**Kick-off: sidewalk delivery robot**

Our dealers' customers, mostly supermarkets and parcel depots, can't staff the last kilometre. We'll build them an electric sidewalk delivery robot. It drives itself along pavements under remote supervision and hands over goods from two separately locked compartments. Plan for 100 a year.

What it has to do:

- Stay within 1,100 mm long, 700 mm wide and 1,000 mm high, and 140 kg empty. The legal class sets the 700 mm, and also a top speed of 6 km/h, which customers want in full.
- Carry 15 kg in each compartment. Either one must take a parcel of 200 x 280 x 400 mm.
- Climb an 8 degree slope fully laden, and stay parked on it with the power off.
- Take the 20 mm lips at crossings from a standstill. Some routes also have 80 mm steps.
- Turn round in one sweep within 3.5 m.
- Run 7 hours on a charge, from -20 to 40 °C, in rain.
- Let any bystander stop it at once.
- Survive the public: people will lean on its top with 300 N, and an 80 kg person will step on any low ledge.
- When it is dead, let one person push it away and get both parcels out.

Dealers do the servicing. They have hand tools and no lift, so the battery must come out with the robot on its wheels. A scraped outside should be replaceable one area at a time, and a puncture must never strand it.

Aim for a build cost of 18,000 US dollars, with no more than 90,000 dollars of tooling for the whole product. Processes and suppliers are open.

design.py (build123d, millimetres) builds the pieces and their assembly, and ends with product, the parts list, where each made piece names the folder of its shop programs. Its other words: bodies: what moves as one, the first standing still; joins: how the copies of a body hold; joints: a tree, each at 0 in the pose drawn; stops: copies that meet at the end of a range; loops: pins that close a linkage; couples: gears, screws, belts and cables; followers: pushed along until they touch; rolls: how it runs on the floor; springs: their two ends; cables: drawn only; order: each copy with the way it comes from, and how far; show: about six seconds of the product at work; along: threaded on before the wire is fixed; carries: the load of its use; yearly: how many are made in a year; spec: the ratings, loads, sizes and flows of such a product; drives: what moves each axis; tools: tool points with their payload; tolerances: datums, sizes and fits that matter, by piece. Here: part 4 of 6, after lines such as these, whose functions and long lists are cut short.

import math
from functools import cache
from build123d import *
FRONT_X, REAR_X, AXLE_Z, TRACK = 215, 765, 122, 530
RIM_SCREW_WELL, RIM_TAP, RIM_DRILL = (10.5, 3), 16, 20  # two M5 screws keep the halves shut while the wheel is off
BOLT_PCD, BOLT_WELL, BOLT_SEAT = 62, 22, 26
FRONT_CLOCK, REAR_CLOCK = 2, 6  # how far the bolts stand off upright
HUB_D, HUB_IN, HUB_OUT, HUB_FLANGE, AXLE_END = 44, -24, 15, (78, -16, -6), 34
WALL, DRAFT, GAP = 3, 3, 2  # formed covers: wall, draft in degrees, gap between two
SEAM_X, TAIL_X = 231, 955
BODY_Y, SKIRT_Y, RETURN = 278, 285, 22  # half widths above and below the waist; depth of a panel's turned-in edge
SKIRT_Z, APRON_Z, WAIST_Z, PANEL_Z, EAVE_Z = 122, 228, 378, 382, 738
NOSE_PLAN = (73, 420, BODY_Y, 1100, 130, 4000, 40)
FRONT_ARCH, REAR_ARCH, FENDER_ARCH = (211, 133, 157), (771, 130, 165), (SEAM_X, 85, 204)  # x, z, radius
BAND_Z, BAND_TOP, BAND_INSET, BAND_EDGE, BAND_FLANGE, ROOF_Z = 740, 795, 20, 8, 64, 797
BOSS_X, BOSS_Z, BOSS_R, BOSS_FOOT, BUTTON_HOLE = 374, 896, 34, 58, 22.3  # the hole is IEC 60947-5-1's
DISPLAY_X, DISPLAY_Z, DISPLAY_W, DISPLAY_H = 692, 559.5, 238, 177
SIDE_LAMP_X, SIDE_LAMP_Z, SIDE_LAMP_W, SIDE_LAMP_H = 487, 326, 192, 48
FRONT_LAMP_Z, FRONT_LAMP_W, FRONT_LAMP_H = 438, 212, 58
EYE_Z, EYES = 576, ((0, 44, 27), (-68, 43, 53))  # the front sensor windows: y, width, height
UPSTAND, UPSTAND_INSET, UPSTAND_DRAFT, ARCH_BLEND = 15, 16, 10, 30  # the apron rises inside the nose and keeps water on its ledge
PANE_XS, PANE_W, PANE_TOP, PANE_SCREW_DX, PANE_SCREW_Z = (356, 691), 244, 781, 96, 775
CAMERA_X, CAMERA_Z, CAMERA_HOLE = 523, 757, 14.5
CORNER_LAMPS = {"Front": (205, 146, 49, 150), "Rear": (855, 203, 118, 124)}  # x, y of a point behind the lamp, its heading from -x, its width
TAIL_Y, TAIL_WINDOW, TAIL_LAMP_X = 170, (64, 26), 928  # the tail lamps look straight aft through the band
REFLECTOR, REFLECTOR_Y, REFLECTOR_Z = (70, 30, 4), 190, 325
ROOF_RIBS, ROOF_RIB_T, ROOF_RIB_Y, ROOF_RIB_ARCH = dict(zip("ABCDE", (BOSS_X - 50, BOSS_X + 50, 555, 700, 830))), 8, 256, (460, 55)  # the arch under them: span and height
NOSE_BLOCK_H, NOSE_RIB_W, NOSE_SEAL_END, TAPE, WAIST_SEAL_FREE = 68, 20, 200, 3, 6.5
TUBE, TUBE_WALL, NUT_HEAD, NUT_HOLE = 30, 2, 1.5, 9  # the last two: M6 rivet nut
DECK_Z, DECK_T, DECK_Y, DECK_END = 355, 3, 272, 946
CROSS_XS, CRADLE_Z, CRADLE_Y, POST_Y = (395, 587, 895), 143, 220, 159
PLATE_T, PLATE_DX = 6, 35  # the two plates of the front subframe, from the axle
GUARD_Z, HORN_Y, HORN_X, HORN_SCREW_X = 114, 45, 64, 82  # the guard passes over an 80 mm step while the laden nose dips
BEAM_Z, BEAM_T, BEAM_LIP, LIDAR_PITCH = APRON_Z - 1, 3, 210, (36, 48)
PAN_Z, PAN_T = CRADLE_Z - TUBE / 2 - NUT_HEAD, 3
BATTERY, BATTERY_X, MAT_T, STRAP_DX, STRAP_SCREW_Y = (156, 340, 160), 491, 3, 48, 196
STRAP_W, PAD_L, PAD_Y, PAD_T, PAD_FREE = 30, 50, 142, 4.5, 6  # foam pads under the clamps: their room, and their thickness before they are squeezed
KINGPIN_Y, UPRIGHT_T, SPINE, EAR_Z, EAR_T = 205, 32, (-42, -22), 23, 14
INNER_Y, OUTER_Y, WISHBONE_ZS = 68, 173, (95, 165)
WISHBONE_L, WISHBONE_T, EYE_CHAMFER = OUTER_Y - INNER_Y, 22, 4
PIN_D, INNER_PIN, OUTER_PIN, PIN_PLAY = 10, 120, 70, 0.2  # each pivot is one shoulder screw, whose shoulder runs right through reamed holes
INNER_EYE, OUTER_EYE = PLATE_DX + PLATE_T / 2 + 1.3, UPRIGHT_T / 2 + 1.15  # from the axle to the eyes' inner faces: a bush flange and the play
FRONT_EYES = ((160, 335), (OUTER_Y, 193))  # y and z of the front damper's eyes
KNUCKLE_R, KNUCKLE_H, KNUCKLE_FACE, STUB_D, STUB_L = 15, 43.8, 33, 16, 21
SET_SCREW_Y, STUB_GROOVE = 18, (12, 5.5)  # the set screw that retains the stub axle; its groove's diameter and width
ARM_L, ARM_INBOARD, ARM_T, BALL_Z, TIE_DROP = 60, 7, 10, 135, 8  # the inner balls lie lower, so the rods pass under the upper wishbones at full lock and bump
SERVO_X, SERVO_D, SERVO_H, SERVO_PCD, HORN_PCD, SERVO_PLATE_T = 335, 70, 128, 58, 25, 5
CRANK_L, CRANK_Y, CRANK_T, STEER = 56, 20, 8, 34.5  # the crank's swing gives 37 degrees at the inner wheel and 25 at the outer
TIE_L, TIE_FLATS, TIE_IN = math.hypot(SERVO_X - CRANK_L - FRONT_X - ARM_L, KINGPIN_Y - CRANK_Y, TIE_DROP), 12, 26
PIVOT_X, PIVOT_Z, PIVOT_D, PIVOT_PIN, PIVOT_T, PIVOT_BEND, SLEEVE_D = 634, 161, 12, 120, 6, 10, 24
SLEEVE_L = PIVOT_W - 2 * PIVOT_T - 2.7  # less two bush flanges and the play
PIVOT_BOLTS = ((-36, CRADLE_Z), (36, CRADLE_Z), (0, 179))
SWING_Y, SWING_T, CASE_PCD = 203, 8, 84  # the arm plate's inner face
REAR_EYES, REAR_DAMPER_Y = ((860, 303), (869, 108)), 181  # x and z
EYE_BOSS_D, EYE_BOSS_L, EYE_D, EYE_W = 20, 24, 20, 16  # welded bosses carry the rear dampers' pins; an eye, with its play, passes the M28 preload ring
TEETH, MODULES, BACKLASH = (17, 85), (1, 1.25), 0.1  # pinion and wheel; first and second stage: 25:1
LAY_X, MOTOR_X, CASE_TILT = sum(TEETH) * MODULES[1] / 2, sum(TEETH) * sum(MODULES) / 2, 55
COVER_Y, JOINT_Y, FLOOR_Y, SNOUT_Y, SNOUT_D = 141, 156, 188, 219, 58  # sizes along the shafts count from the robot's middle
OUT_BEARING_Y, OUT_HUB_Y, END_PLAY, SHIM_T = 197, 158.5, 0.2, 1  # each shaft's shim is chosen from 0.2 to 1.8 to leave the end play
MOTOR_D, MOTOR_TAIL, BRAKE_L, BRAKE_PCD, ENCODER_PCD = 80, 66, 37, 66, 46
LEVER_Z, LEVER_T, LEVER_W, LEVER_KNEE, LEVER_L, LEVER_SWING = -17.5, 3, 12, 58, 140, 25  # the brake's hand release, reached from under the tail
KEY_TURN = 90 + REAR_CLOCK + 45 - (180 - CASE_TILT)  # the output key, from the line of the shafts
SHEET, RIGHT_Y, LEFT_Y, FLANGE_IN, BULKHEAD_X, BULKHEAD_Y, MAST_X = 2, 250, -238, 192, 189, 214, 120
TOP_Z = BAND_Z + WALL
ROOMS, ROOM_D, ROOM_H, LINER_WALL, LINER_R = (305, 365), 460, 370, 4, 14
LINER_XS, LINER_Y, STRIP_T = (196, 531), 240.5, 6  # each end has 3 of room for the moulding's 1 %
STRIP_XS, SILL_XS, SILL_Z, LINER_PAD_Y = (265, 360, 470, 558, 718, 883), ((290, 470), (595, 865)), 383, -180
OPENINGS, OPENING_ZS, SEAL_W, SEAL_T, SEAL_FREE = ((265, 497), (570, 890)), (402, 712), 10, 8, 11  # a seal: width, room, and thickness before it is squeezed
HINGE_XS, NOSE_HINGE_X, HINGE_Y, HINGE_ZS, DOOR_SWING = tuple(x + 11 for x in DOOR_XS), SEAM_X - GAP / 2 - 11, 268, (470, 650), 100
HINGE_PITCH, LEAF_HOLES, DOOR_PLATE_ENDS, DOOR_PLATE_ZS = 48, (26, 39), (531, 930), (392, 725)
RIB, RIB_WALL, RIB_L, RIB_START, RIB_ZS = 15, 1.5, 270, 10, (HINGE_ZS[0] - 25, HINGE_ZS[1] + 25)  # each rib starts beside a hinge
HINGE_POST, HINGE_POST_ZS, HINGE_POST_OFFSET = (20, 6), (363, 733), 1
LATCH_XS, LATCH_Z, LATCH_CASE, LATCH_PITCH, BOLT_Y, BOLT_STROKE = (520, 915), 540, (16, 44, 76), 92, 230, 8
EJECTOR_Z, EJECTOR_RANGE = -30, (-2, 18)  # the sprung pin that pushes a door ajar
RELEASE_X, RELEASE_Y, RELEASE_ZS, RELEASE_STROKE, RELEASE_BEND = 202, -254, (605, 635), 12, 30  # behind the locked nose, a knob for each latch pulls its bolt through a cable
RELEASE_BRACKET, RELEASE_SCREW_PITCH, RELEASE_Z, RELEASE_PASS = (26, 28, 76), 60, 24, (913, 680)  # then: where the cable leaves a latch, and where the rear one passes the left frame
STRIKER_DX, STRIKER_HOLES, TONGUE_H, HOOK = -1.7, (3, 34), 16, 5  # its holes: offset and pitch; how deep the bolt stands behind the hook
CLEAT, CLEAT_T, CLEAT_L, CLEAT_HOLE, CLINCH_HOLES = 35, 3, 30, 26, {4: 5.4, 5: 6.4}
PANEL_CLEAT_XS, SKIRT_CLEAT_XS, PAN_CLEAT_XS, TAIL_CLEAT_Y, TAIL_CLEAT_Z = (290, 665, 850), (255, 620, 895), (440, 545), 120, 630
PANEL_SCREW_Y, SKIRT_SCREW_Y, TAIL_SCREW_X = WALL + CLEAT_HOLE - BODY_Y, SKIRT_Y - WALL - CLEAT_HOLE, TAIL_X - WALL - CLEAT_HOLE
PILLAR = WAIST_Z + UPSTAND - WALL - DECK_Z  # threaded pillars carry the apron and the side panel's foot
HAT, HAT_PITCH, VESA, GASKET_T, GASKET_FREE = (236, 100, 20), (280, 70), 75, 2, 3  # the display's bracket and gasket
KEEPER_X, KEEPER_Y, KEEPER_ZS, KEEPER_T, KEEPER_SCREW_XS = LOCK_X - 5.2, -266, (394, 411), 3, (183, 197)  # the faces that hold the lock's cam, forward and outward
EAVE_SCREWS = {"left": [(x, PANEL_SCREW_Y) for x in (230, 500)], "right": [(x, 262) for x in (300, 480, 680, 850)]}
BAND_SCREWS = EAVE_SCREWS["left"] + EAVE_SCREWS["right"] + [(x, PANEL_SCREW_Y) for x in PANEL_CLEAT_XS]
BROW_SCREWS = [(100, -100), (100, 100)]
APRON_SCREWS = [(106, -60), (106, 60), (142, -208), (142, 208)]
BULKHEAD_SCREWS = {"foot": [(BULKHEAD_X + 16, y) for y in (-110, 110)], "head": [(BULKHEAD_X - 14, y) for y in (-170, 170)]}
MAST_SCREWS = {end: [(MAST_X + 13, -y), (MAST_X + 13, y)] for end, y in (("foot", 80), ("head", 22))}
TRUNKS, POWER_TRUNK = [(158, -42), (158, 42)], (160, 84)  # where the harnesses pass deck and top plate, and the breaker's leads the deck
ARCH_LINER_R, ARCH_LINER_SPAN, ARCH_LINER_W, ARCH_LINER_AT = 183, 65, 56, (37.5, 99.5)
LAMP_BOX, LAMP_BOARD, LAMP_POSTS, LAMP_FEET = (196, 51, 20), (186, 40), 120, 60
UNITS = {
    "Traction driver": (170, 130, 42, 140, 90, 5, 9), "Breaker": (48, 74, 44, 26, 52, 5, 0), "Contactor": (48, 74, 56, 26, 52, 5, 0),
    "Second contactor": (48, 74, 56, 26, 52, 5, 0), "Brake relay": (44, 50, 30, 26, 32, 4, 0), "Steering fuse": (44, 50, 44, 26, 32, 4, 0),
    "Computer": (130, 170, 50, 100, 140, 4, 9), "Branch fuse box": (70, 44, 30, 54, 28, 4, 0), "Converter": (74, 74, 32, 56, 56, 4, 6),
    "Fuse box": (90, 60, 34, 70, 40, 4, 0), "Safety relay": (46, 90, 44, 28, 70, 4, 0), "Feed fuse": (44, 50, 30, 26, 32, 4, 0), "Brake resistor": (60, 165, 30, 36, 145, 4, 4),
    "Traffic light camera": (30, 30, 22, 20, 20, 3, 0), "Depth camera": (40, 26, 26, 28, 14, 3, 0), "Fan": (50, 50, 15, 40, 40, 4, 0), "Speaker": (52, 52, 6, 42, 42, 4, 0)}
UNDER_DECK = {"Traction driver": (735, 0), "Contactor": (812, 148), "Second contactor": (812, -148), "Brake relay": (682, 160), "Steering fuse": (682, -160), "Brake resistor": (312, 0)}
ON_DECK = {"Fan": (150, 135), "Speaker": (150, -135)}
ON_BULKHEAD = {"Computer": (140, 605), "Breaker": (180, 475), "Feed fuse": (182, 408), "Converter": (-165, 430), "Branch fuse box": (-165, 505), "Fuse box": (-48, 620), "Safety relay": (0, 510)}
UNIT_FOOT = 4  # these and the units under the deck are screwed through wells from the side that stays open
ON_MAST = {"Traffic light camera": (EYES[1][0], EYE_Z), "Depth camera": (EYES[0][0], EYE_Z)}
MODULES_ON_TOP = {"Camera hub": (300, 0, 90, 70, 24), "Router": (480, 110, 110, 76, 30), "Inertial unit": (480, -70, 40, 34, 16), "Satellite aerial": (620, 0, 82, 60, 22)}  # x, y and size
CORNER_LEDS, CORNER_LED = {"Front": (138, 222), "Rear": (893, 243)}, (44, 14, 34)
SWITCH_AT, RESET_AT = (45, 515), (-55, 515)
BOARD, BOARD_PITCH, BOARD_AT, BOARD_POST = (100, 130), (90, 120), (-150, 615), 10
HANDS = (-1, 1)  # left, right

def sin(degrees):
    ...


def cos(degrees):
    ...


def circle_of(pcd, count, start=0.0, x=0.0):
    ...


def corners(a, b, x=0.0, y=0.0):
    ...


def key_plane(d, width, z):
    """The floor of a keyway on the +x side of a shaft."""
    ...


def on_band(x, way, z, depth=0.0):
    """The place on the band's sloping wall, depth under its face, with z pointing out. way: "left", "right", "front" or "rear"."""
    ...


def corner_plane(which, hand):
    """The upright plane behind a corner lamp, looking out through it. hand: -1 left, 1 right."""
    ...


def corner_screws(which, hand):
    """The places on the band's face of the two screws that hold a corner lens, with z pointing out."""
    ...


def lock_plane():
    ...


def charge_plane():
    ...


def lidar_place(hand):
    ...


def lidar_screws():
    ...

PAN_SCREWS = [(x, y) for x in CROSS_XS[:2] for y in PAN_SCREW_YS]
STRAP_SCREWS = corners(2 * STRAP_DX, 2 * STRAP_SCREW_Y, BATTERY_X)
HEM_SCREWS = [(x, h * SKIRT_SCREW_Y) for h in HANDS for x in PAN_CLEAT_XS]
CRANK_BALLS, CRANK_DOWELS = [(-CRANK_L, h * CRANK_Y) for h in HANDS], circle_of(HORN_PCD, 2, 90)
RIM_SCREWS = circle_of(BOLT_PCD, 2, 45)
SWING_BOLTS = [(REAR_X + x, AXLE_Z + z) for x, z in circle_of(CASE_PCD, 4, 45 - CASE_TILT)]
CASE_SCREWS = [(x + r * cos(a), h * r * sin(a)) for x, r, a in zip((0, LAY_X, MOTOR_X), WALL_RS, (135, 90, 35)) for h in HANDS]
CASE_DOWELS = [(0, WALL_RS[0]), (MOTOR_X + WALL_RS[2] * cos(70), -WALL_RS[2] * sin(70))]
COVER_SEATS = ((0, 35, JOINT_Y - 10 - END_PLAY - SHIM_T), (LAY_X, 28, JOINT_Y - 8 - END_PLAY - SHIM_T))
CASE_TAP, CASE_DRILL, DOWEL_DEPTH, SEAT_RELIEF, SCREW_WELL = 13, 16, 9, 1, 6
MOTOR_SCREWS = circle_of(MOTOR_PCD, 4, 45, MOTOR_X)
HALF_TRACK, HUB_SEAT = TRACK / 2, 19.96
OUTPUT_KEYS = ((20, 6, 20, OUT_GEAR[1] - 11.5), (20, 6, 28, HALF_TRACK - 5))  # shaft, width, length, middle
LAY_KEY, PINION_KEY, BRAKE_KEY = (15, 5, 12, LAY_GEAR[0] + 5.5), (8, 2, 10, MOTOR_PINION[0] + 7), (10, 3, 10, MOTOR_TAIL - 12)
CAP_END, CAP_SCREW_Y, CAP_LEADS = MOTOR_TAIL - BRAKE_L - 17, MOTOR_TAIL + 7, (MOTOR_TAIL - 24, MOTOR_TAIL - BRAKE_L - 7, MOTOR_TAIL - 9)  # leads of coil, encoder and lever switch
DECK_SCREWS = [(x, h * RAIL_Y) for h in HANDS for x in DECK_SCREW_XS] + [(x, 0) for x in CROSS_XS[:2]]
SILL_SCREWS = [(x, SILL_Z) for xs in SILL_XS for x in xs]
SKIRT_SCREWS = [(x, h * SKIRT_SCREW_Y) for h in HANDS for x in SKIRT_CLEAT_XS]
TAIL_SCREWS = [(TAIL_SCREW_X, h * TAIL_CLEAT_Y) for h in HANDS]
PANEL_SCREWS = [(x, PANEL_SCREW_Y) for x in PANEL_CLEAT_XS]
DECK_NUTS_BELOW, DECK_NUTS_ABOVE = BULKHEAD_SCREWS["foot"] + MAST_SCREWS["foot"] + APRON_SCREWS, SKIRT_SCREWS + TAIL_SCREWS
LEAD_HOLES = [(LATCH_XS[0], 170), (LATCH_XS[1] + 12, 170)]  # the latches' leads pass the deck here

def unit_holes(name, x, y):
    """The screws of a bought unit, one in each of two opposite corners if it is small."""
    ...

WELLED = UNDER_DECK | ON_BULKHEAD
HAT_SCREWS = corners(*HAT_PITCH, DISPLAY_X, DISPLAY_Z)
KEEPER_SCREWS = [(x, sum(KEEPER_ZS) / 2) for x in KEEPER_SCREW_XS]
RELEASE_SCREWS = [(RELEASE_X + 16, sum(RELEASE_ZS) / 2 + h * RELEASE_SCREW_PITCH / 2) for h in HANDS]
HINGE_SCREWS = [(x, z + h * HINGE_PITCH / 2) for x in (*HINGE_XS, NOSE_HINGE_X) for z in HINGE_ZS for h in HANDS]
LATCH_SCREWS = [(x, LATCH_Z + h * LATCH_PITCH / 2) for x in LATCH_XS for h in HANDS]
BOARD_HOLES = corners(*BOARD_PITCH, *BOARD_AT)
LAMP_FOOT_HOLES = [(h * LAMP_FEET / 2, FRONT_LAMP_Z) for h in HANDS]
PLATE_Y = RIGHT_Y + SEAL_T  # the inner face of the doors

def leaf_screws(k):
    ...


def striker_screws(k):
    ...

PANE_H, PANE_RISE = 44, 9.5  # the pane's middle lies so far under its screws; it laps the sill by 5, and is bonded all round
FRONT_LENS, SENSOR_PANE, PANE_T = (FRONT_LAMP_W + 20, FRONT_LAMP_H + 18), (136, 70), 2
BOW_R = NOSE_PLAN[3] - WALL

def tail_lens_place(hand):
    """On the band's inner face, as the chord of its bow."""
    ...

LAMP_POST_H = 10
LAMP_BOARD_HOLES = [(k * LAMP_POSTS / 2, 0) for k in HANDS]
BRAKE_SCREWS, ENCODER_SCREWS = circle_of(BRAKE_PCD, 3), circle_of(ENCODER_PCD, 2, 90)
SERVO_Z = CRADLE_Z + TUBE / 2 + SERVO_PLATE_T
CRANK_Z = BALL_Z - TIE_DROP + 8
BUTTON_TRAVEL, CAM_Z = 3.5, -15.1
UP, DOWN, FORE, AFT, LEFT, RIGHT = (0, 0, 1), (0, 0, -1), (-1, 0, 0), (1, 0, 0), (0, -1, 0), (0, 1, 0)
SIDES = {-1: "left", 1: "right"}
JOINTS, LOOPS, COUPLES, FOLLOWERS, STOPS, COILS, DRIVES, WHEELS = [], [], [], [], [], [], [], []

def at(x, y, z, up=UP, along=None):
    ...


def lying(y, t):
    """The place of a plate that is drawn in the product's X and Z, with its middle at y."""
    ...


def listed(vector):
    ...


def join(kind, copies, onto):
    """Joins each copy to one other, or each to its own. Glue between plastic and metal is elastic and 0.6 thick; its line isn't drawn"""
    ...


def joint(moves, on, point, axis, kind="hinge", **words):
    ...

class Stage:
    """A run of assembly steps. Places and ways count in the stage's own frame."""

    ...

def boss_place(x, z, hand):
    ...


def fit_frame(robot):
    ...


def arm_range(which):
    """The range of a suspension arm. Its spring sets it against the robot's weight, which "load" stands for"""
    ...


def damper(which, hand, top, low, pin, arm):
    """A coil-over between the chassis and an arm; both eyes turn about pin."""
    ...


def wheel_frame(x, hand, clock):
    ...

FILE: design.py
def fit_front_corner(robot, hand):
    s, out, corner = SIDES[hand], (0, hand, 0), Pos(FRONT_X, 0, 0) * Rot(0, 0, 90 - 90 * hand)
    lower, upper, upright, knuckle, wheel = (f"{s} {part}" for part in ("lower wishbone", "upper wishbone", "upright", "knuckle", "front wheel"))
    face = PLATE_DX + PLATE_T / 2
    joint(lower, "chassis", (FRONT_X, hand * INNER_Y, WISHBONE_ZS[0]), (hand, 0, 0), range=arm_range("Front"), holds_by="load")
    joint(upper, "chassis", (FRONT_X, hand * INNER_Y, WISHBONE_ZS[1]), (hand, 0, 0), range=arm_range("Front"), holds_by="load")
    joint(upright, lower, (FRONT_X, hand * OUTER_Y, WISHBONE_ZS[0]), (hand, 0, 0))
    LOOPS.append({"between": [upper, upright], "at": [FRONT_X, hand * OUTER_Y, WISHBONE_ZS[1]], "axis": [1, 0, 0]})
    joint(knuckle, upright, (FRONT_X, hand * KINGPIN_Y, AXLE_Z), UP)
    joint(wheel, knuckle, (FRONT_X, hand * HALF_TRACK, AXLE_Z), LEFT)

    top, low = ((FRONT_X - (UPRIGHT_T + EYE_W) / 2, hand * y, z) for y, z in FRONT_EYES)
    robot.add(damper("Front", hand, top, low, AFT, upright), DOWN, 60)
    robot.put("Damper spacer", at(FRONT_X - UPRIGHT_T / 2, *top[1:], AFT), UP)
    robot.put("Washer M10", [at(FRONT_X + h * face, *top[1:], (h, 0, 0)) for h in HANDS], travel=10)
    robot.pin(80, at(FRONT_X + face + 2, *top[1:], FORE))
    for name, z in zip((lower, upper), WISHBONE_ZS):
        arm = Stage(name, name, corner * Pos(0, INNER_Y, z))
        copy = arm.put("Wishbone")
        join("press", arm.put("Bush 10", [at(h * x, y, 0, (-h, 0, 0)) for x, y in ((INNER_EYE, 0), (OUTER_EYE, WISHBONE_L)) for h in HANDS], travel=15), copy)
        robot.add(arm, out, 40)
        robot.pin(INNER_PIN, at(FRONT_X + INNER_PIN / 2, hand * INNER_Y, z, FORE))

    hub_place = wheel_frame(FRONT_X, hand, FRONT_CLOCK)
    steered = Stage(knuckle, knuckle)
    place = Pos(FRONT_X, hand * KINGPIN_Y, AXLE_Z) * Rot(90 - 90 * hand, 0, 0)
    copy = steered.put("Knuckle", place)
    join("press", steered.put("Bush 12", [at(FRONT_X, hand * KINGPIN_Y, AXLE_Z + h * KNUCKLE_H / 2, (0, 0, h)) for h in HANDS], travel=16), copy)
    join("press", steered.put("Stub axle", hub_place), copy)
    steered.put("Set screw", place * Pos(0, SET_SCREW_Y, STUB_GROOVE[0] / 2 + 16), travel=18)
    carrier = Stage(upright, upright)
    carrier.put("Upright", corner * Pos(0, KINGPIN_Y, AXLE_Z))
    carrier.add(steered, out, 40)
    carrier.put("Kingpin", at(FRONT_X, hand * KINGPIN_Y, AXLE_Z - EAR_Z), travel=80)
    robot.add(carrier, out, 60)
    for z in WISHBONE_ZS:
        robot.pin(OUTER_PIN, at(FRONT_X + OUTER_PIN / 2, hand * OUTER_Y, z, FORE), upright)
    robot.put("Washer M10", at(low[0] - EYE_W / 2, *low[1:], FORE), travel=10, body=upright)
    robot.pin(50, at(FRONT_X + UPRIGHT_T / 2, *low[1:], FORE), upright)

    hub = Stage(f"{s} front hub", wheel, hub_place)
    copy = hub.put("Front hub")
    hub.bearing(6003, Pos(0, 0, HUB_IN), DOWN, (knuckle, None), (wheel, copy))
    hub.put("Hub spacer", travel=40, body=knuckle)
    hub.bearing(6003, Pos(0, 0, HUB_OUT - 10), UP, (knuckle, None), (wheel, copy))
    robot.add(hub, out, 70)
    robot.put("Axle nut", hub_place * Pos(0, 0, HUB_OUT), body=knuckle)


def fit_steering(robot):
    servo = robot.put(["Servo case", "Servo output"], at(SERVO_X, 0, SERVO_Z, UP, LEFT), travel=200, body=["chassis", "steering"])
    robot.screw("Cap screw", 5, 12, [at(x, y, SERVO_Z - SERVO_PLATE_T, DOWN) for x, y in circle_of(SERVO_PCD, 4, 45, SERVO_X)])
    crank = Stage("crank", "steering", at(SERVO_X, 0, CRANK_Z))  # it lies flat on the anvil for its dowels, so the servo's bearings take none of that force
    plate = crank.put("Crank")
    join("press", crank.put("Crank dowel", [Pos(x, y) for x, y in CRANK_DOWELS], travel=12), plate)
    robot.add(crank, DOWN, 30)
    robot.screw("Cap screw", 5, 16, [at(x, y, CRANK_Z, DOWN) for x, y in circle_of(HORN_PCD, 4, 45, SERVO_X)], "steering")
    joint("steering", "chassis", (SERVO_X, 0, CRANK_Z), UP, range=[-STEER, STEER])
    DRIVES.append({"joint": "steering", "by": servo, "rated": 25, "peak": 50, "speed": 60})
    for hand in HANDS:
        name, knuckle = f"{SIDES[hand]} tie rod", f"{SIDES[hand]} knuckle"
        inner, outer = Vector(SERVO_X - CRANK_L, hand * CRANK_Y, BALL_Z - TIE_DROP), Vector(FRONT_X + ARM_L, hand * KINGPIN_Y, BALL_Z)
        along = (outer - inner).normalized()
        tie = Stage(name, name, at(*inner, along, Vector(UP).cross(along)))
        tie.put("Tie rod")
        for end, body, k, rod_end, jam_nut in ((at(0, 0, 0, DOWN, FORE), "steering", 1, "Rod end", "Jam nut"), (Pos(0, 0, TIE_L), knuckle, 2, "Left-hand rod end", "Left-hand jam nut")):
            eye = Stage(f"{name} end {k}", name, tie.frame * end)
            level = at(*eye.frame.position, (along.X, along.Y, 0), Vector(UP).cross(along))
            eye.steps = [{"put": [eye.put(rod_end), eye.put(rod_end + " ball", eye.frame.inverse() * level, body=body)]}]
            eye.put(jam_nut, Pos(0, 0, -TIE_IN), DOWN)
            tie.add(eye, DOWN if k == 1 else UP, 20)
        for ball, way, body in ((inner, -1, "steering"), (outer, 1, knuckle)):
            robot.put("Ball spacer", at(ball.X, ball.Y, ball.Z - 8 * way, (0, 0, way)), travel=5, body=body)
        robot.add(tie, AFT, 25)
        for ball, way, body in ((inner, -1, "steering"), (outer, 1, knuckle)):
            robot.put("Ball spacer", at(ball.X, ball.Y, ball.Z + 6 * way, (0, 0, way)), travel=5, body=body)
            robot.screw("Cap screw", 8, 25, at(ball.X, ball.Y, ball.Z + 8 * way, (0, 0, way)), body)
        joint(name, "steering", inner, UP, "ball")
        LOOPS.append({"between": [name, knuckle], "at": listed(outer), "axis": [0, 0, 1], "type": "ball"})


def keyed(stage, key, body=None, frame=Location()):
    return stage.put(f"Key {key[1]}x{key[2]}", frame * key_plane(key[0], key[1], key[3]).location, travel=8, body=body)


def gear_motor(hand):
    """Motor, brake and encoder on a two-stage gearbox. It takes 120 g of fluid grease; cover and motor go on with flange sealant."""
    s = SIDES[hand]
    arm, wheel, lay, rotor, release = (f"{s} {part}" for part in ("trailing arm", "rear wheel", "lay shaft", "rotor", "brake release"))
    frame, turn, ratio = at(REAR_X, 0, AXLE_Z, (0, hand, 0), (-cos(CASE_TILT), 0, sin(CASE_TILT))), -hand * KEY_TURN, -TEETH[1] / TEETH[0]
    gearbox = Stage(f"{s} gearbox", arm, frame)
    case = gearbox.put("Gear case")
    join("press", gearbox.put("Dowel", [Pos(x, y, JOINT_Y - 8) for x, y in CASE_DOWELS], DOWN, 10), case)

    output = Stage(f"{s} output", wheel, frame * Rot(0, 0, turn))
    shaft = output.put("Output shaft")
    keyed(output, OUTPUT_KEYS[0])
    wheel_gear = output.put("Output gear", way=DOWN, travel=45)
    join("press", wheel_gear, shaft)
    output.put("Support washer 20", Pos(0, 0, JOINT_Y), DOWN, 15)
    output.bearing(6003, Pos(0, 0, JOINT_Y - 10), DOWN, (wheel, shaft), (arm, None))
    output.bearing(6005, Pos(0, 0, OUT_BEARING_Y), UP, (wheel, shaft), (arm, None), 110)

    middle = Stage(lay, lay, frame * Pos(LAY_X, 0) * Rot(0, 0, ratio * turn))
    lay_shaft = middle.put("Lay shaft")
    keyed(middle, LAY_KEY)
    lay_gear = middle.put("Lay gear", way=DOWN)
    join("press", lay_gear, lay_shaft)
    middle.put("Support washer 15", Pos(0, 0, JOINT_Y), DOWN, 12)
    middle.bearing(6001, Pos(0, 0, JOINT_Y - 8), DOWN, (lay, lay_shaft), (arm, None))
    middle.bearing(6001, Pos(0, 0, FLOOR_Y), UP, (lay, lay_shaft), (arm, None))
    train = Stage(f"{s} gears", arm, frame)  # the shafts are meshed, and go in together
    train.add(output, DOWN, 30)
    train.add(middle, AFT, 50)
    gearbox.add(train, DOWN, 150)

    motor, spin = Stage(f"{s} motor", arm, frame * Pos(MOTOR_X, 0)), Rot(0, 0, ratio * ratio * turn)
    stator = motor.put("Motor stator")
    core = motor.put("Motor rotor", spin, body=rotor)
    motor.steps = [{"put": [stator, core]}]
    keyed(motor, PINION_KEY, rotor, spin)
    pinion = motor.put("Motor pinion", spin, body=rotor)
    join("glue", pinion, core)  # retaining compound; the key carries the torque
    keyed(motor, BRAKE_KEY, rotor, spin)
    brake = [*motor.put(["Brake body", "Brake plate"], Pos(0, 0, MOTOR_TAIL), DOWN, 50), motor.put("Brake disc", Pos(0, 0, MOTOR_TAIL) * spin, DOWN, 50, rotor)]
    lever = motor.put("Brake lever", Pos(0, 0, MOTOR_TAIL + LEVER_Z) * Rot(0, 0, hand * LEVER_SWING / 2) * Rot(90 - 90 * hand, 0, 0), DOWN, 50, release)
    motor.steps[-3:] = [motor.steps[-1] | {"put": [*brake, lever]}]
    tail = Pos(0, 0, MOTOR_TAIL - BRAKE_L)
    motor.screw("Cap screw", 4, 45, [tail * at(x, y, 0, DOWN) for x, y in BRAKE_SCREWS])
    join("glue", motor.put("Encoder magnet", tail, DOWN, 12, rotor), core)
    motor.put("Encoder", tail, DOWN, 14)
    motor.screw("Button screw", 3, 6, [tail * at(x, y, -2, DOWN) for x, y in ENCODER_SCREWS])
    motor.put("Gear cover", Pos(-MOTOR_X, 0), travel=40)
    motor.screw("Cap screw", 5, 16, [at(x - MOTOR_X, y, JOINT_Y - SCREW_WELL) for x, y in MOTOR_SCREWS])
    for x, d, floor in COVER_SEATS:
        motor.put(f"Shim {d}", Pos(x - MOTOR_X, 0, floor), travel=15)
    gearbox.add(motor, DOWN, 30)
    gearbox.screw("Cap screw", 5, 25, [at(x, y, COVER_Y, DOWN) for x, y in CASE_SCREWS])
    join("press", gearbox.put("Shaft seal", at(0, 0, SNOUT_Y, DOWN), UP, 95), case)
    gearbox.put("Brake cover", Pos(MOTOR_X, 0), RIGHT, 50)
    gearbox.put("Brake grommet", [at(MOTOR_X + (MOTOR_D + 6.3) / 2, 0, y, AFT) for y in CAP_LEADS], LEFT, 10)
    gearbox.put("Brake lid", Pos(MOTOR_X, 0), LEFT, 50)
    gearbox.screw("Button screw", 4, 8, [at(MOTOR_X, h * (MOTOR_D + 6.3) / 2, CAP_SCREW_Y, (0, h, 0)) for h in HANDS])

    for name, x in ((wheel, 0), (lay, LAY_X), (rotor, MOTOR_X)):
        joint(name, arm, (frame * Pos(x, 0, JOINT_Y)).position, LEFT)
    joint(release, arm, (motor.frame * Pos(0, 0, MOTOR_TAIL + LEVER_Z)).position, LEFT, range=[0, LEVER_SWING], holds_by=[brake[0], lever])
    STOPS.extend({"joint": release, "at": end, "between": [brake[0], lever]} for end in (0, LEVER_SWING))
    COUPLES.extend([{"follows": lay, "drive": wheel, "ratio": ratio, "between": [lay_shaft, wheel_gear]}, {"follows": rotor, "drive": lay, "ratio": ratio, "between": [pinion, lay_gear]}])
    DRIVES.append({"joint": wheel, "by": [stator, core], "rated": 17, "peak": 48, "speed": 780, "brake": True})
    return gearbox, output.frame


def fit_rear_corner(robot, hand):
    arm, wheel, out, inward = f"{SIDES[hand]} trailing arm", f"{SIDES[hand]} rear wheel", (0, hand, 0), (0, -hand, 0)
    y = hand * POST_Y
    robot.put("Pivot bracket", at(PIVOT_X, y, PIVOT_Z), AFT)
    robot.screw("Bracket screw", 8, 20, [at(CROSS_XS[1] + TUBE / 2 + NUT_HEAD + PIVOT_T, y + dy, z, AFT) for dy, z in PIVOT_BOLTS])
    joint(arm, "chassis", (PIVOT_X, y, PIVOT_Z), LEFT, range=arm_range("Rear"), holds_by="load")
    swing = Stage(arm, arm)
    plate, sleeve = swing.put("Arm plate", lying(hand * (SWING_Y + SWING_T / 2), SWING_T)), swing.put("Arm sleeve", at(PIVOT_X, y, PIVOT_Z, inward))
    join("weld", [sleeve, swing.put("Damper boss", boss_place(*REAR_EYES[1], hand))], plate)
    join("press", swing.put("Bush 12", [at(PIVOT_X, y + h * SLEEVE_L / 2, PIVOT_Z, (0, h, 0)) for h in HANDS], travel=16), sleeve)
    gearbox, shaft = gear_motor(hand)
    swing.add(gearbox, inward, 100)
    swing.screw("Cap screw", 8, 20, [at(x, hand * (SWING_Y + SWING_T), z, out) for x, z in SWING_BOLTS])
    keyed(swing, OUTPUT_KEYS[1], wheel, shaft)
    swing.put("Rear hub", shaft * Pos(0, 0, HALF_TRACK), travel=70, body=wheel)
    swing.put("Axle nut", shaft * Pos(0, 0, HALF_TRACK + HUB_OUT), body=wheel)
    robot.add(swing, DOWN, 200)
    robot.put("Pivot screw", at(PIVOT_X, y + PIVOT_PIN / 2, PIVOT_Z, LEFT), travel=PIVOT_PIN + 20)
    robot.put("Pivot washer", at(PIVOT_X, y + PIVOT_PIN / 2, PIVOT_Z, RIGHT), travel=20)
    robot.put("Lock nut M10", at(PIVOT_X, y + PIVOT_PIN / 2 + 2, PIVOT_Z, RIGHT), travel=15)  # 15 N m: it only keeps the pin in, and carries no wheel load
    top, low = ((x, hand * REAR_DAMPER_Y, z) for x, z in REAR_EYES)
    robot.add(damper("Rear", hand, top, low, RIGHT, arm), inward, 45)
    for (x, z), body in zip(REAR_EYES, ("chassis", arm)):
        robot.pin(EYE_W + EYE_BOSS_L, boss_place(x, z, hand) * Pos(0, 0, -EYE_W), body)


def fit_wheel(robot, x, hand, clock, body):
    wheel = Stage(body + " assembly", body, wheel_frame(x, hand, clock))
    inner, tyre, rim = wheel.put("Inner rim"), wheel.put("Tyre", travel=80), wheel.put("Outer rim", travel=45)
    join("press", [inner, rim], tyre)  # the bead is stretched onto both halves, and their screws squeeze it from 59 to 56
    wheel.screw("Button screw", 5, 16, [at(sx, sy, HUB_FLANGE[2] + RIM_SCREW_WELL[1], DOWN) for sx, sy in RIM_SCREWS], travel=50)
    join("press", wheel.put("Hub cap", travel=10), rim)
    robot.add(wheel, (0, hand, 0), 80)
    seats = [wheel.frame * Pos(bx, by, BOLT_SEAT) for bx, by in circle_of(BOLT_PCD, 4)]
    robot.put("Wheel washer", seats, travel=12, body=body)
    robot.screw("Wheel bolt", 8, 45, [seat * Pos(0, 0, 4) for seat in seats], body)
    WHEELS.append([body, tyre])


def fit_battery(robot):
    tray = Stage("battery tray")
    pan = tray.put("Belly pan")
    join("glue", tray.put("Battery mat", at(BATTERY_X, 0, PAN_Z)), pan)
    robot.add(tray, DOWN, 60)
    robot.screw("Button screw", 6, 20, [at(x, y, PAN_Z - PAN_T, DOWN) for x, y in PAN_SCREWS])
    robot.put("Battery", at(BATTERY_X, 0, PAN_Z + MAT_T), RIGHT, 460)
    for x, y in STRAP_SCREWS:
        clamp = Stage(f"battery clamp {x} {y}", frame=Pos(x, 0, PAN_Z) * Rot(0, 0, 180 * (y < 0)))
        copy = clamp.put("Battery clamp")
        clamp.clinch(5, Pos(0, STRAP_SCREW_Y, SHEET), copy)
        join("glue", clamp.put("Battery pad", at(0, PAD_Y, MAT_T + BATTERY[2] + PAD_T, DOWN, AFT)), copy)
        robot.add(clamp, UP, 4, path=[[0, 0, 4], [0, math.copysign(100, y), 0]])
    robot.screw("Button screw", 5, 8, [at(x, y, PAN_Z - PAN_T, DOWN) for x, y in STRAP_SCREWS])


def fit_units(stage, units, plane, t, way, sheet):
    """Units on one face of a sheet. They stand on its side way (1 or -1) of the plane, which is that face."""
    for name, (u, v) in units.items():
        d = UNITS[name][5]
        holes = lambda level, look: [at(*plane.from_local_coords((a, b, way * level)), plane.z_dir * way * look) for a, b in unit_holes(name, u, v)]
        if name in WELLED:
            stage.clinch(d, holes(-t, -1), sheet)
        stage.put(name, at(*plane.from_local_coords((u, v, 0)), plane.z_dir * way, plane.x_dir * way), travel=20)
        if name in WELLED:
            stage.screw("Button screw", d, 4 + 2 * t, holes(UNIT_FOOT, 1), travel=UNITS[name][2] + 10)
        else:
            stage.screw("Button screw", d, 8, holes(-t, -1))


def fit_deck(robot):
    beam = Stage("sensor beam")
    beam.put("Sensor beam")
    beam.put(["Lidar body", "Lidar dome"], [lidar_place(h) for h in HANDS])
    beam.screw("Button screw", 3, 8, [at(x, y, BEAM_Z - BEAM_T, DOWN) for x, y in lidar_screws()])
    robot.add(beam, UP, 60)
    robot.screw("Button screw", 6, 20, [at(HORN_SCREW_X, h * HORN_Y, BEAM_Z) for h in HANDS])
    floor = Stage("deck")
    deck = floor.put("Deck")
    floor.clinch(5, [at(x, y, DECK_Z - DECK_T, DOWN) for x, y in DECK_NUTS_BELOW] + [at(x, y, DECK_Z) for x, y in DECK_NUTS_ABOVE], deck)
    for name, holes in (("Deck grommet", [*TRUNKS, POWER_TRUNK]), ("Lead grommet", LEAD_HOLES)):
        join("snap", floor.put(name, [at(x, y, DECK_Z) for x, y in holes], travel=10), deck)
    fit_units(floor, UNDER_DECK, Plane.XY.offset(DECK_Z - DECK_T), DECK_T, -1, deck)
    fit_units(floor, ON_DECK, Plane.XY.offset(DECK_Z), DECK_T, 1, deck)
    join("glue", floor.put("Liner strip", [at(x, 0, DECK_Z) for x in STRIP_XS]), deck)
    robot.add(floor, UP, 80)
    robot.screw("Button screw", 6, 20, [at(x, y, DECK_Z) for x, y in DECK_SCREWS[-2:]])
    robot.put("Pillar", [at(x, y, DECK_Z) for x, y in APRON_SCREWS], travel=8)
    front, port = Stage("apron"), charge_plane().location
    apron = front.put("Apron")
    front.put("Charge socket", port, travel=40)
    front.put("Panel nut M22", port * at(0, 0, -WALL - 0.1, DOWN), travel=35)
    join("glue", front.put("Nose foot seal"), apron)
    robot.add(front, UP, 160, path=[[0, 0, 50], [-250, 0, 0]])
    robot.screw("Flange screw", 5, 10, [at(x, y, WAIST_Z + UPSTAND) for x, y in APRON_SCREWS])


def lamp(name, frame):
    """A housing with its LED board, and the socket that the harness plugs into."""
    stage = Stage(name, frame=frame)
    housing = stage.put("Lamp housing")
    stage.put("Lamp socket")
    stage.put("Lamp nut", at(0, 0, 0, DOWN), travel=12)
    stage.put("Lamp board", Pos(0, 0, LAMP_POST_H))
    stage.put("Tapping screw", [Pos(x, y, LAMP_POST_H + 1.6) for x, y in LAMP_BOARD_HOLES], travel=20)
    return stage, housing


def fit_nose_bay(robot):
    mast = Stage("mast")
    sheet = mast.put("Mast")
    mast.clinch(5, [at(x, y, TOP_Z - SHEET, DOWN) for x, y in MAST_SCREWS["head"]], sheet)
    fit_units(mast, ON_MAST, Plane.YZ.offset(MAST_X), SHEET, -1, sheet)
    mast.put("Main switch", at(MAST_X, *SWITCH_AT, FORE), travel=40)
    mast.put("Reset button", at(MAST_X, *RESET_AT, FORE), travel=40)
    mast.put("Panel nut M22", [at(MAST_X + SHEET, y, z, AFT) for y, z in (SWITCH_AT, RESET_AT)], travel=40)
    mast.add(lamp("front lamp", at(MAST_X, 0, FRONT_LAMP_Z, FORE, LEFT))[0], FORE, 20)
    mast.put("Tapping screw", [at(MAST_X + SHEET, y, z, AFT) for y, z in LAMP_FOOT_HOLES], travel=12)
    robot.add(mast, UP, 40)
    robot.screw("Button screw", 5, 8, [at(x, y, DECK_Z + SHEET) for x, y in MAST_SCREWS["foot"]], travel=400)
    wall = Stage("bulkhead")
    sheet = wall.put("Bulkhead")
    wall.clinch(5, [at(x, y, TOP_Z - SHEET, DOWN) for x, y in BULKHEAD_SCREWS["head"]], sheet)
    join("press", wall.put("Standoff", [at(BULKHEAD_X + SHEET, y, z, FORE) for y, z in BOARD_HOLES], AFT, 12), sheet)
    fit_units(wall, ON_BULKHEAD, Plane.YZ.offset(BULKHEAD_X), SHEET, -1, sheet)
    board = BULKHEAD_X + SHEET - BOARD_POST
    wall.put("Body board", at(board, *BOARD_AT, FORE, LEFT))
    wall.screw("Button screw", 3, 8, [at(board - 1.6, y, z, FORE) for y, z in BOARD_HOLES])
    robot.add(wall, UP, 400)
    robot.screw("Button screw", 5, 8, [at(x, y, DECK_Z + SHEET) for x, y in BULKHEAD_SCREWS["foot"]], travel=400)


def fit_releases(wall):
    """With no power, a knob lifts its latch's bolt, and the ejector pushes the door ajar; the bolt's spring draws the knob back. The actuator leaves the cable where it is."""
    wall.put("Release bracket", way=LEFT)
    wall.screw("Button screw", 4, 6, [at(x, LEFT_Y - SHEET, z, LEFT) for x, z in RELEASE_SCREWS])
    for name, z in zip(("front release", "rear release"), RELEASE_ZS):
        parts = wall.put(["Release bush", "Release knob"], at(RELEASE_X, RELEASE_Y, z, FORE), body=["chassis", name])
        wall.put("Release nut", at(RELEASE_X + SHEET, RELEASE_Y, z, AFT))
        joint(name, "chassis", (RELEASE_X, RELEASE_Y, z), FORE, "slide", range=[0, RELEASE_STROKE], holds_by="hand")
        STOPS.extend({"joint": name, "at": end, "between": parts} for end in (0, RELEASE_STROKE))

def fit_cargo_box(robot):
    """Gives each latch's bolt and ejector."""
    wall = Stage("left wall")
    sheet = wall.put("Left frame")
    wall.clinch(5, [at(x, y, BAND_Z - SHEET, DOWN) for x, y in EAVE_SCREWS["left"]], sheet)
    wall.clinch(4, [at(x, LEFT_Y + SHEET, z, RIGHT) for x, z in HAT_SCREWS + KEEPER_SCREWS + RELEASE_SCREWS], sheet)
    join("snap", wall.put("Frame grommet", at(RELEASE_PASS[0], LEFT_Y, RELEASE_PASS[1], LEFT), travel=10), sheet)
    fit_releases(wall)
    wall.put("Keeper", way=LEFT)
    wall.screw("Button screw", 4, 8, [at(x, LEFT_Y - KEEPER_T, z, LEFT) for x, z in KEEPER_SCREWS])
    screen = Stage("display", frame=at(DISPLAY_X, LEFT_Y, DISPLAY_Z, LEFT, AFT))
    screen.put("Display bracket")
    display = screen.put("Display", Pos(0, 0, HAT[2]))
    screen.screw("Button screw", 4, 8, [at(x, y, HAT[2] - SHEET, DOWN) for x, y in corners(VESA, VESA)])
    join("glue", screen.put("Display gasket", Pos(0, 0, BODY_Y + LEFT_Y - WALL - GASKET_T)), display)
    wall.add(screen, LEFT, 30)
    wall.screw("Button screw", 4, 6, [at(x, LEFT_Y - SHEET, z, LEFT) for x, z in HAT_SCREWS])
    robot.add(wall, UP, 40)
    wall = Stage("door frame")
    sheet = wall.put("Door frame")
    wall.clinch(5, [at(x, y, BAND_Z - SHEET, DOWN) for x, y in EAVE_SCREWS["right"]], sheet)
    wall.clinch(4, [at(x, RIGHT_Y - SHEET, z, LEFT) for x, z in LATCH_SCREWS], sheet)
    posts = [at(x - h * HINGE_POST_OFFSET, RIGHT_Y - SHEET - HINGE_POST[1] / 2, 0, UP, (h, 0, 0)) for x, h in zip((NOSE_HINGE_X, *HINGE_XS), (-1, 1, 1))]
    join("glue", wall.put("Hinge post", posts, LEFT), sheet)
    join("glue", wall.put("Sill spacer", [at(x, RIGHT_Y - SHEET, z, LEFT) for x, z in SILL_SCREWS]), sheet)
    latches = []
    for name, x in zip(("Front", "Rear"), LATCH_XS):
        for y, way in ((RIGHT_Y - SHEET - SEAL_T / 2, LEFT), (RIGHT_Y + SEAL_T / 2, RIGHT)):
            join("glue", wall.put(f"{name} seal", lying(y, SEAL_FREE), way), sheet)
        latch, ejector = f"{name.lower()} latch", f"{name.lower()} ejector"
        case, bolt, pin = wall.put(["Latch case", "Latch bolt", "Latch ejector"], at(x, RIGHT_Y, LATCH_Z), RIGHT, 70, ["chassis", latch, ejector])
        joint(latch, "chassis", (x, BOLT_Y, LATCH_Z), UP, "slide", range=[0, BOLT_STROKE])
        joint(ejector, "chassis", (x, RIGHT_Y, LATCH_Z + EJECTOR_Z), RIGHT, "slide", range=list(EJECTOR_RANGE))
        STOPS.extend({"joint": moves, "at": end, "between": [case, part]} for moves, part, ends in ((latch, bolt, (0, BOLT_STROKE)), (ejector, pin, EJECTOR_RANGE)) for end in ends)
        DRIVES.append({"joint": latch, "by": [case, bolt], "rated": 40, "peak": 60, "speed": 30})  # seal and ejector press 40 N on the bolt, which then slides with 16
        latches.append((bolt, pin))
    wall.screw("Button screw", 4, 6, [at(x, RIGHT_Y + SHEET, z, RIGHT) for x, z in LATCH_SCREWS])
    robot.add(wall, UP, 40)
    robot.screw("Button screw", 6, 20, [at(x, y, DECK_Z + SHEET) for x, y in DECK_SCREWS[:-2]])
    fit_nose_bay(robot)
    for name, xs in zip(("Front liner", "Rear liner"), SILL_XS):
        tub = Stage(name.lower())
        copy = tub.put(name)
        join("crimp", tub.put("Liner nut", [at(x, LINER_Y, SILL_Z, RIGHT) for x in xs], travel=18), copy)
        robot.add(tub, UP, 390, path=[[0, -5, 0], [0, 0, 390]])  # lowered clear of its seal, then drawn squarely onto it
        robot.screw("Button screw", 6, 20, [at(x, RIGHT_Y, SILL_Z, RIGHT) for x in xs])
    return latches


def cleats(stage, cover, places, nutted):
    """Bonds cleats into a cover, on a fixture that has their hole pattern and stops for the cover's trimmed edges; nutted ones carry a clinch nut."""
    for place in places:
        cleat = Stage(f"{stage.name} cleat {len(stage.steps)}")
        copy = cleat.put("Cleat", place)
        join("glue", copy, cover)
        if nutted:
            cleat.clinch(5, place * Pos(CLEAT_HOLE, 0, CLEAT_T), copy)
            stage.add(cleat, cleat.way(AFT, place), 30)
        else:
            stage.steps.append({"put": [copy], "from": cleat.way(AFT, place), "travel": 30})


def fit_covers(robot):
    under, inner = DECK_Z - DECK_T, TAIL_X - WALL
    tail = Stage("rear cover")
    cover = tail.put("Rear cover")
    join("glue", tail.put("Reflector", [at(TAIL_X, h * REFLECTOR_Y, REFLECTOR_Z, AFT, RIGHT) for h in HANDS]), cover)
    cleats(tail, cover, [at(inner, y, under, DOWN, FORE) for _, y in TAIL_SCREWS], False)
    cleats(tail, cover, [at(inner, RIGHT_Y - SHEET, TAIL_CLEAT_Z, LEFT, FORE), at(inner, LEFT_Y + SHEET, TAIL_CLEAT_Z, RIGHT, FORE)], True)
    robot.add(tail, AFT, 80)
    robot.screw("Button screw", 5, 8, [at(x, y, under - CLEAT_T, DOWN) for x, y in TAIL_SCREWS])
    robot.screw("Flange screw", 5, 10, [at(TAIL_SCREW_X, RIGHT_Y, TAIL_CLEAT_Z, RIGHT), at(TAIL_SCREW_X, LEFT_Y, TAIL_CLEAT_Z, LEFT)])
    panel = Stage("side panel")
    cover = panel.put("Side panel")
    cleats(panel, cover, [at(x, WALL - BODY_Y, z, way, RIGHT) for x in PANEL_CLEAT_XS for z, way in ((BAND_Z - SHEET, DOWN), (DECK_Z + PILLAR, UP))], True)
    panel.put("Pillar", [at(x, y, DECK_Z + PILLAR, DOWN) for x, y in PANEL_SCREWS], travel=8)
    join("glue", [panel.put("Panel gasket", way=LEFT), panel.put("Waist seal", way=DOWN)], cover)
    join("snap", panel.put("Panel plug", at(TAIL_SCREW_X, -BODY_Y, TAIL_CLEAT_Z, LEFT), travel=10), cover)
    robot.add(panel, LEFT, 60)
    robot.screw("Button screw", 5, 12, [at(x, y, under, DOWN) for x, y in PANEL_SCREWS])
    for hand in HANDS:
        name, out, inward, y = SIDES[hand] + " skirt", (0, hand, 0), (0, -hand, 0), hand * (SKIRT_Y - WALL)
        skirt = Stage(name)
        cover = skirt.put(name.capitalize())
        lens = skirt.put("Side lens", at(SIDE_LAMP_X, y, SIDE_LAMP_Z, inward, AFT))
        light, housing = lamp(SIDES[hand] + " lamp", at(SIDE_LAMP_X, y - hand * (WALL + LAMP_BOX[2]), SIDE_LAMP_Z, out, AFT))
        skirt.add(light, inward, 20)
        liners = skirt.put("Arch liner", [at(x, y, z, inward, (cos(a), 0, sin(a))) for (x, z, _), a in zip((FRONT_ARCH, REAR_ARCH), ARCH_LINER_AT)])
        join("glue", [lens, *liners], cover)
        join("glue", housing, lens)  # a bead of silicone, which is cut to change the board
        cleats(skirt, cover, [at(x, y, under, DOWN, inward) for x in SKIRT_CLEAT_XS], False)
        cleats(skirt, cover, [at(x, y, PAN_Z, UP, inward) for x in PAN_CLEAT_XS], True)
        robot.add(skirt, out, 100)
    for x, y in SKIRT_SCREWS:  # the foremost come in through the wheel arch
        robot.screw("Button screw", 5, 8, at(x, y, under - CLEAT_T, DOWN), path=[[0, 0, -120], [0, y, 0]] if x == SKIRT_CLEAT_XS[0] else [[0, 0, -330]])
    robot.screw("Flange screw", 5, 10, [at(x, y, PAN_Z - PAN_T, DOWN) for x, y in HEM_SCREWS])


def fit_doors(robot, latches):
    for k, (name, (bolt, pin)) in enumerate(zip(("Front", "Rear"), latches)):
        body, x = f"{name.lower()} door", HINGE_XS[k]
        door = Stage(body, body)
        plate = door.put(f"{name} door plate", lying(PLATE_Y + SHEET / 2, SHEET))
        door.clinch(4, [at(sx, PLATE_Y + SHEET, z, RIGHT) for sx, z in striker_screws(k)], plate)
        door.put("Striker", at(LATCH_XS[k] + STRIKER_DX, PLATE_Y, LATCH_Z), LEFT)
        door.screw("Button screw", 4, 6, [at(sx, PLATE_Y - SHEET, z, LEFT) for sx, z in striker_screws(k)])
        ribs = door.put("Door rib", [at(x + RIB_START + RIB_L / 2, PLATE_Y + SHEET + RIB / 2, z) for z in RIB_ZS], RIGHT)
        hinges = door.put(["Hinge base", "Hinge leaf"], [at(x, HINGE_Y, z) for z in HINGE_ZS], RIGHT, body=["chassis", body])
        door.screw("Button screw", 4, 6, [at(sx, PLATE_Y, z, LEFT) for sx, z in leaf_screws(k)])
        robot.add(door, RIGHT, 50, aside={bolt: [0, 0, BOLT_STROKE]})
        robot.screw("Button screw", 4, 10, [at(sx, RIGHT_Y + 3, z, RIGHT) for sx, z in HINGE_SCREWS if sx == x])
        join("glue", ribs, plate)
        join("glue", ribs, robot.put(f"{name} door skin", way=RIGHT, body=body))  # it cures on setting blocks that give its gaps
        joint(body, "chassis", (x, HINGE_Y, LATCH_Z), UP, range=[0, DOOR_SWING], after={f"{name.lower()} latch": BOLT_STROKE}, holds_by=hinges[:2])
        FOLLOWERS.append({"joint": f"{name.lower()} ejector", "between": [pin, plate], "toward": 1})
        STOPS.append({"joint": body, "at": DOOR_SWING, "between": hinges[:2]})


def fit_nose(robot):
    blocks = []
    for z in HINGE_ZS:
        arm = Stage(f"nose hinge {z}", "nose")
        blocks.append(arm.put("Nose block", Pos(0, 0, z - HINGE_ZS[0])))
        hinge = arm.put(["Hinge base", "Hinge leaf"], at(NOSE_HINGE_X, HINGE_Y, z, DOWN, FORE), RIGHT, body=["chassis", "nose"])
        arm.screw("Button screw", 4, 8, [at(NOSE_HINGE_X - x, PLATE_Y + SHEET - 4, z, LEFT) for x in LEAF_HOLES])
        robot.add(arm, RIGHT, 20)
    robot.screw("Button screw", 4, 10, [at(x, RIGHT_Y + 3, z, RIGHT) for x, z in HINGE_SCREWS if x == NOSE_HINGE_X])
    nose, lock = Stage("nose", "nose"), lock_plane().location
    cover = nose.put("Nose cover")
    for name, y, z, w in (("Front lens", 0, FRONT_LAMP_Z, FRONT_LENS[0]), ("Sensor window", (EYES[0][0] + EYES[1][0]) / 2, EYE_Z, SENSOR_PANE[0])):
        turn = 180 - math.degrees((y + w / 2) / (BOW_R - PANE_T / 2))
        join("glue", nose.put(name, Pos(NOSE_PLAN[0] + NOSE_PLAN[3], 0, z) * Rot(0, 0, turn), AFT), cover)
    join("glue", blocks + nose.put("Nose rib", [Pos(0, 0, z + NOSE_BLOCK_H / 2) for z in HINGE_ZS], AFT, 160), cover)  # the ribs set its height on the blocks
    join("glue", nose.put("Lock plate", lock * Pos(0, 0, -WALL - SHEET), nose.way(DOWN, lock)), cover)
    barrel = nose.put(["Lock barrel", "Lock plug"], lock, travel=20, body=["nose", "lock"])
    nose.put("Lock nut", lock * at(0, 0, -WALL - SHEET, DOWN), travel=15)
    nose.put("Lock cam", lock, nose.way(DOWN, lock), 10, "lock")
    nose.screw("Button screw", 3, 6, lock * at(0, 0, CAM_Z, DOWN), "lock")
    robot.add(nose, UP, 25, path=[[0, 0, 25], [-200, 0, 0]])
    joint("nose", "chassis", (NOSE_HINGE_X, HINGE_Y, LATCH_Z), DOWN, range=[0, DOOR_SWING], after={"lock": 90}, holds_by=hinge)
    joint("lock", "nose", lock.position, lock_plane().z_dir, range=[0, 90], holds_by=barrel)
    STOPS.append({"joint": "nose", "at": DOOR_SWING, "between": hinge})


def fit_roof(robot):
    crown, ways = Stage("band"), ("left", "right")
    band = crown.put("Band")
    for hand in HANDS:
        for which in CORNER_LAMPS:
            inward = -corner_plane(which, hand).z_dir
            join("glue", crown.put(f"{which} {SIDES[hand]} lens", way=tuple(inward)), band)
            seats = [place.location for place in corner_screws(which, hand)]
            crown.screw("Window screw", 3, 10, seats)
            crown.put("Lock nut M3", [place * at(0, 0, -WALL - 2.05, DOWN) for place in seats], travel=8)
    join("glue", crown.put("Band window", [on_band(x, way, PANE_SCREW_Z, 2 * WALL).location * Pos(0, -PANE_RISE) for way in ways for x in PANE_XS], UP, 60), band)
    join("glue", crown.put("Tail lens", [tail_lens_place(h) for h in HANDS]), band)
    plate = Stage("top plate")
    top = plate.put("Top plate")
    plate.clinch(5, [at(x, y, TOP_Z + SHEET) for x, y in BROW_SCREWS], top)
    join("snap", plate.put("Top grommet", [at(x, y, TOP_Z + SHEET) for x, y in TRUNKS], travel=10), top)
    join("glue", plate.put("Liner pad", [at(x + k * room, LINER_PAD_Y, TOP_Z, DOWN) for x, room in zip(LINER_XS, ROOMS) for k in (0.2, 0.8)]), top)
    crown.add(plate, UP, 70)
    crown.screw("Flange screw", 5, 10, [at(x, y, BAND_Z, DOWN) for x, y in BROW_SCREWS])
    eyes = [on_band(CAMERA_X, way, CAMERA_Z).location for way in (*ways, "front", "rear")]
    crown.put("Camera", eyes)
    crown.put("Camera nut", [eye * at(0, 0, -WALL, DOWN) for eye in eyes], travel=26)
    join("glue", crown.put("Nose head seal", way=DOWN), band)
    robot.add(crown, UP, 40)
    robot.screw("Button screw", 5, 12, [at(x, y, TOP_Z + SHEET) for x, y in BAND_SCREWS + BULKHEAD_SCREWS["head"] + MAST_SCREWS["head"]])
    for name, (x, y, *_) in MODULES_ON_TOP.items():
        join("glue", robot.put(name, at(x, y, TOP_Z + SHEET)), top)
    join("glue", robot.put("Corner lamp", [at(x, h * y, TOP_Z + SHEET, UP, corner_plane(which, h).x_dir) for which, (x, y) in CORNER_LEDS.items() for h in HANDS]), top)
    join("glue", robot.put("Tail lamp", [at(TAIL_LAMP_X, h * TAIL_Y, TOP_Z + SHEET, UP, RIGHT) for h in HANDS]), top)
    join("glue", robot.put("Roof gasket"), band)
    lid = Stage("roof")
    roof = lid.put("Roof")
    join("glue", [lid.put(f"Roof rib {letter}", way=DOWN, travel=100) for letter in ROOF_RIBS], roof)
    button = lid.put(["Stop button body", "Stop button head"], at(BOSS_X, 0, BOSS_Z), travel=50, body=["chassis", "stop button"])
    lid.put("Panel nut M22", at(BOSS_X, 0, BOSS_Z - WALL, DOWN), travel=45)
    screws = [(x + h * PANE_SCREW_DX, hand) for hand in HANDS for x in PANE_XS for h in HANDS]
    for x, hand in screws:
        cleat = Stage(f"roof cleat {SIDES[hand]} {x}")
        copy = cleat.put("Roof cleat", Pos(x, 0, 0) * Rot(0, 0, 90 - 90 * hand))
        join("press", cleat.put("Insert", on_band(x, SIDES[hand], PANE_SCREW_Z, 2 * WALL).location, travel=8), copy)  # melted in
        join("glue", copy, roof)
        lid.add(cleat, DOWN, 20)
    robot.add(lid, UP, 60)
    robot.screw("Window screw", 4, 10, [on_band(x, SIDES[hand], PANE_SCREW_Z, WALL).location for x, hand in screws])
    joint("stop button", "chassis", (BOSS_X, 0, BOSS_Z), DOWN, "slide", range=[0, BUTTON_TRAVEL], holds_by=button)


ROBOT = Stage("robot")
fit_frame(ROBOT)
for hand in HANDS:
    fit_front_corner(ROBOT, hand)
fit_steering(ROBOT)
for hand in HANDS[::-1]:
    fit_rear_corner(ROBOT, hand)
fit_battery(ROBOT)
fit_deck(ROBOT)
LATCH_PARTS = fit_cargo_box(ROBOT)
fit_covers(ROBOT)
fit_doors(ROBOT, LATCH_PARTS)
fit_nose(ROBOT)
fit_roof(ROBOT)
for hand in HANDS:
    fit_wheel(ROBOT, FRONT_X, hand, FRONT_CLOCK, f"{SIDES[hand]} front wheel")
    fit_wheel(ROBOT, REAR_X, hand, REAR_CLOCK, f"{SIDES[hand]} rear wheel")


# ======================================================================================================== Parts list
S235, C45, ALLOY, AL6061, AL6063, AL5052 = "mild steel S235", "steel C45", "alloy steel 42CrMo4", "aluminium 6061-T6", "aluminium 6063-T6", "aluminium 5052-H32"
S355, CASE_STEEL = "structural steel S355", "case-hardening steel 16MnCr5"
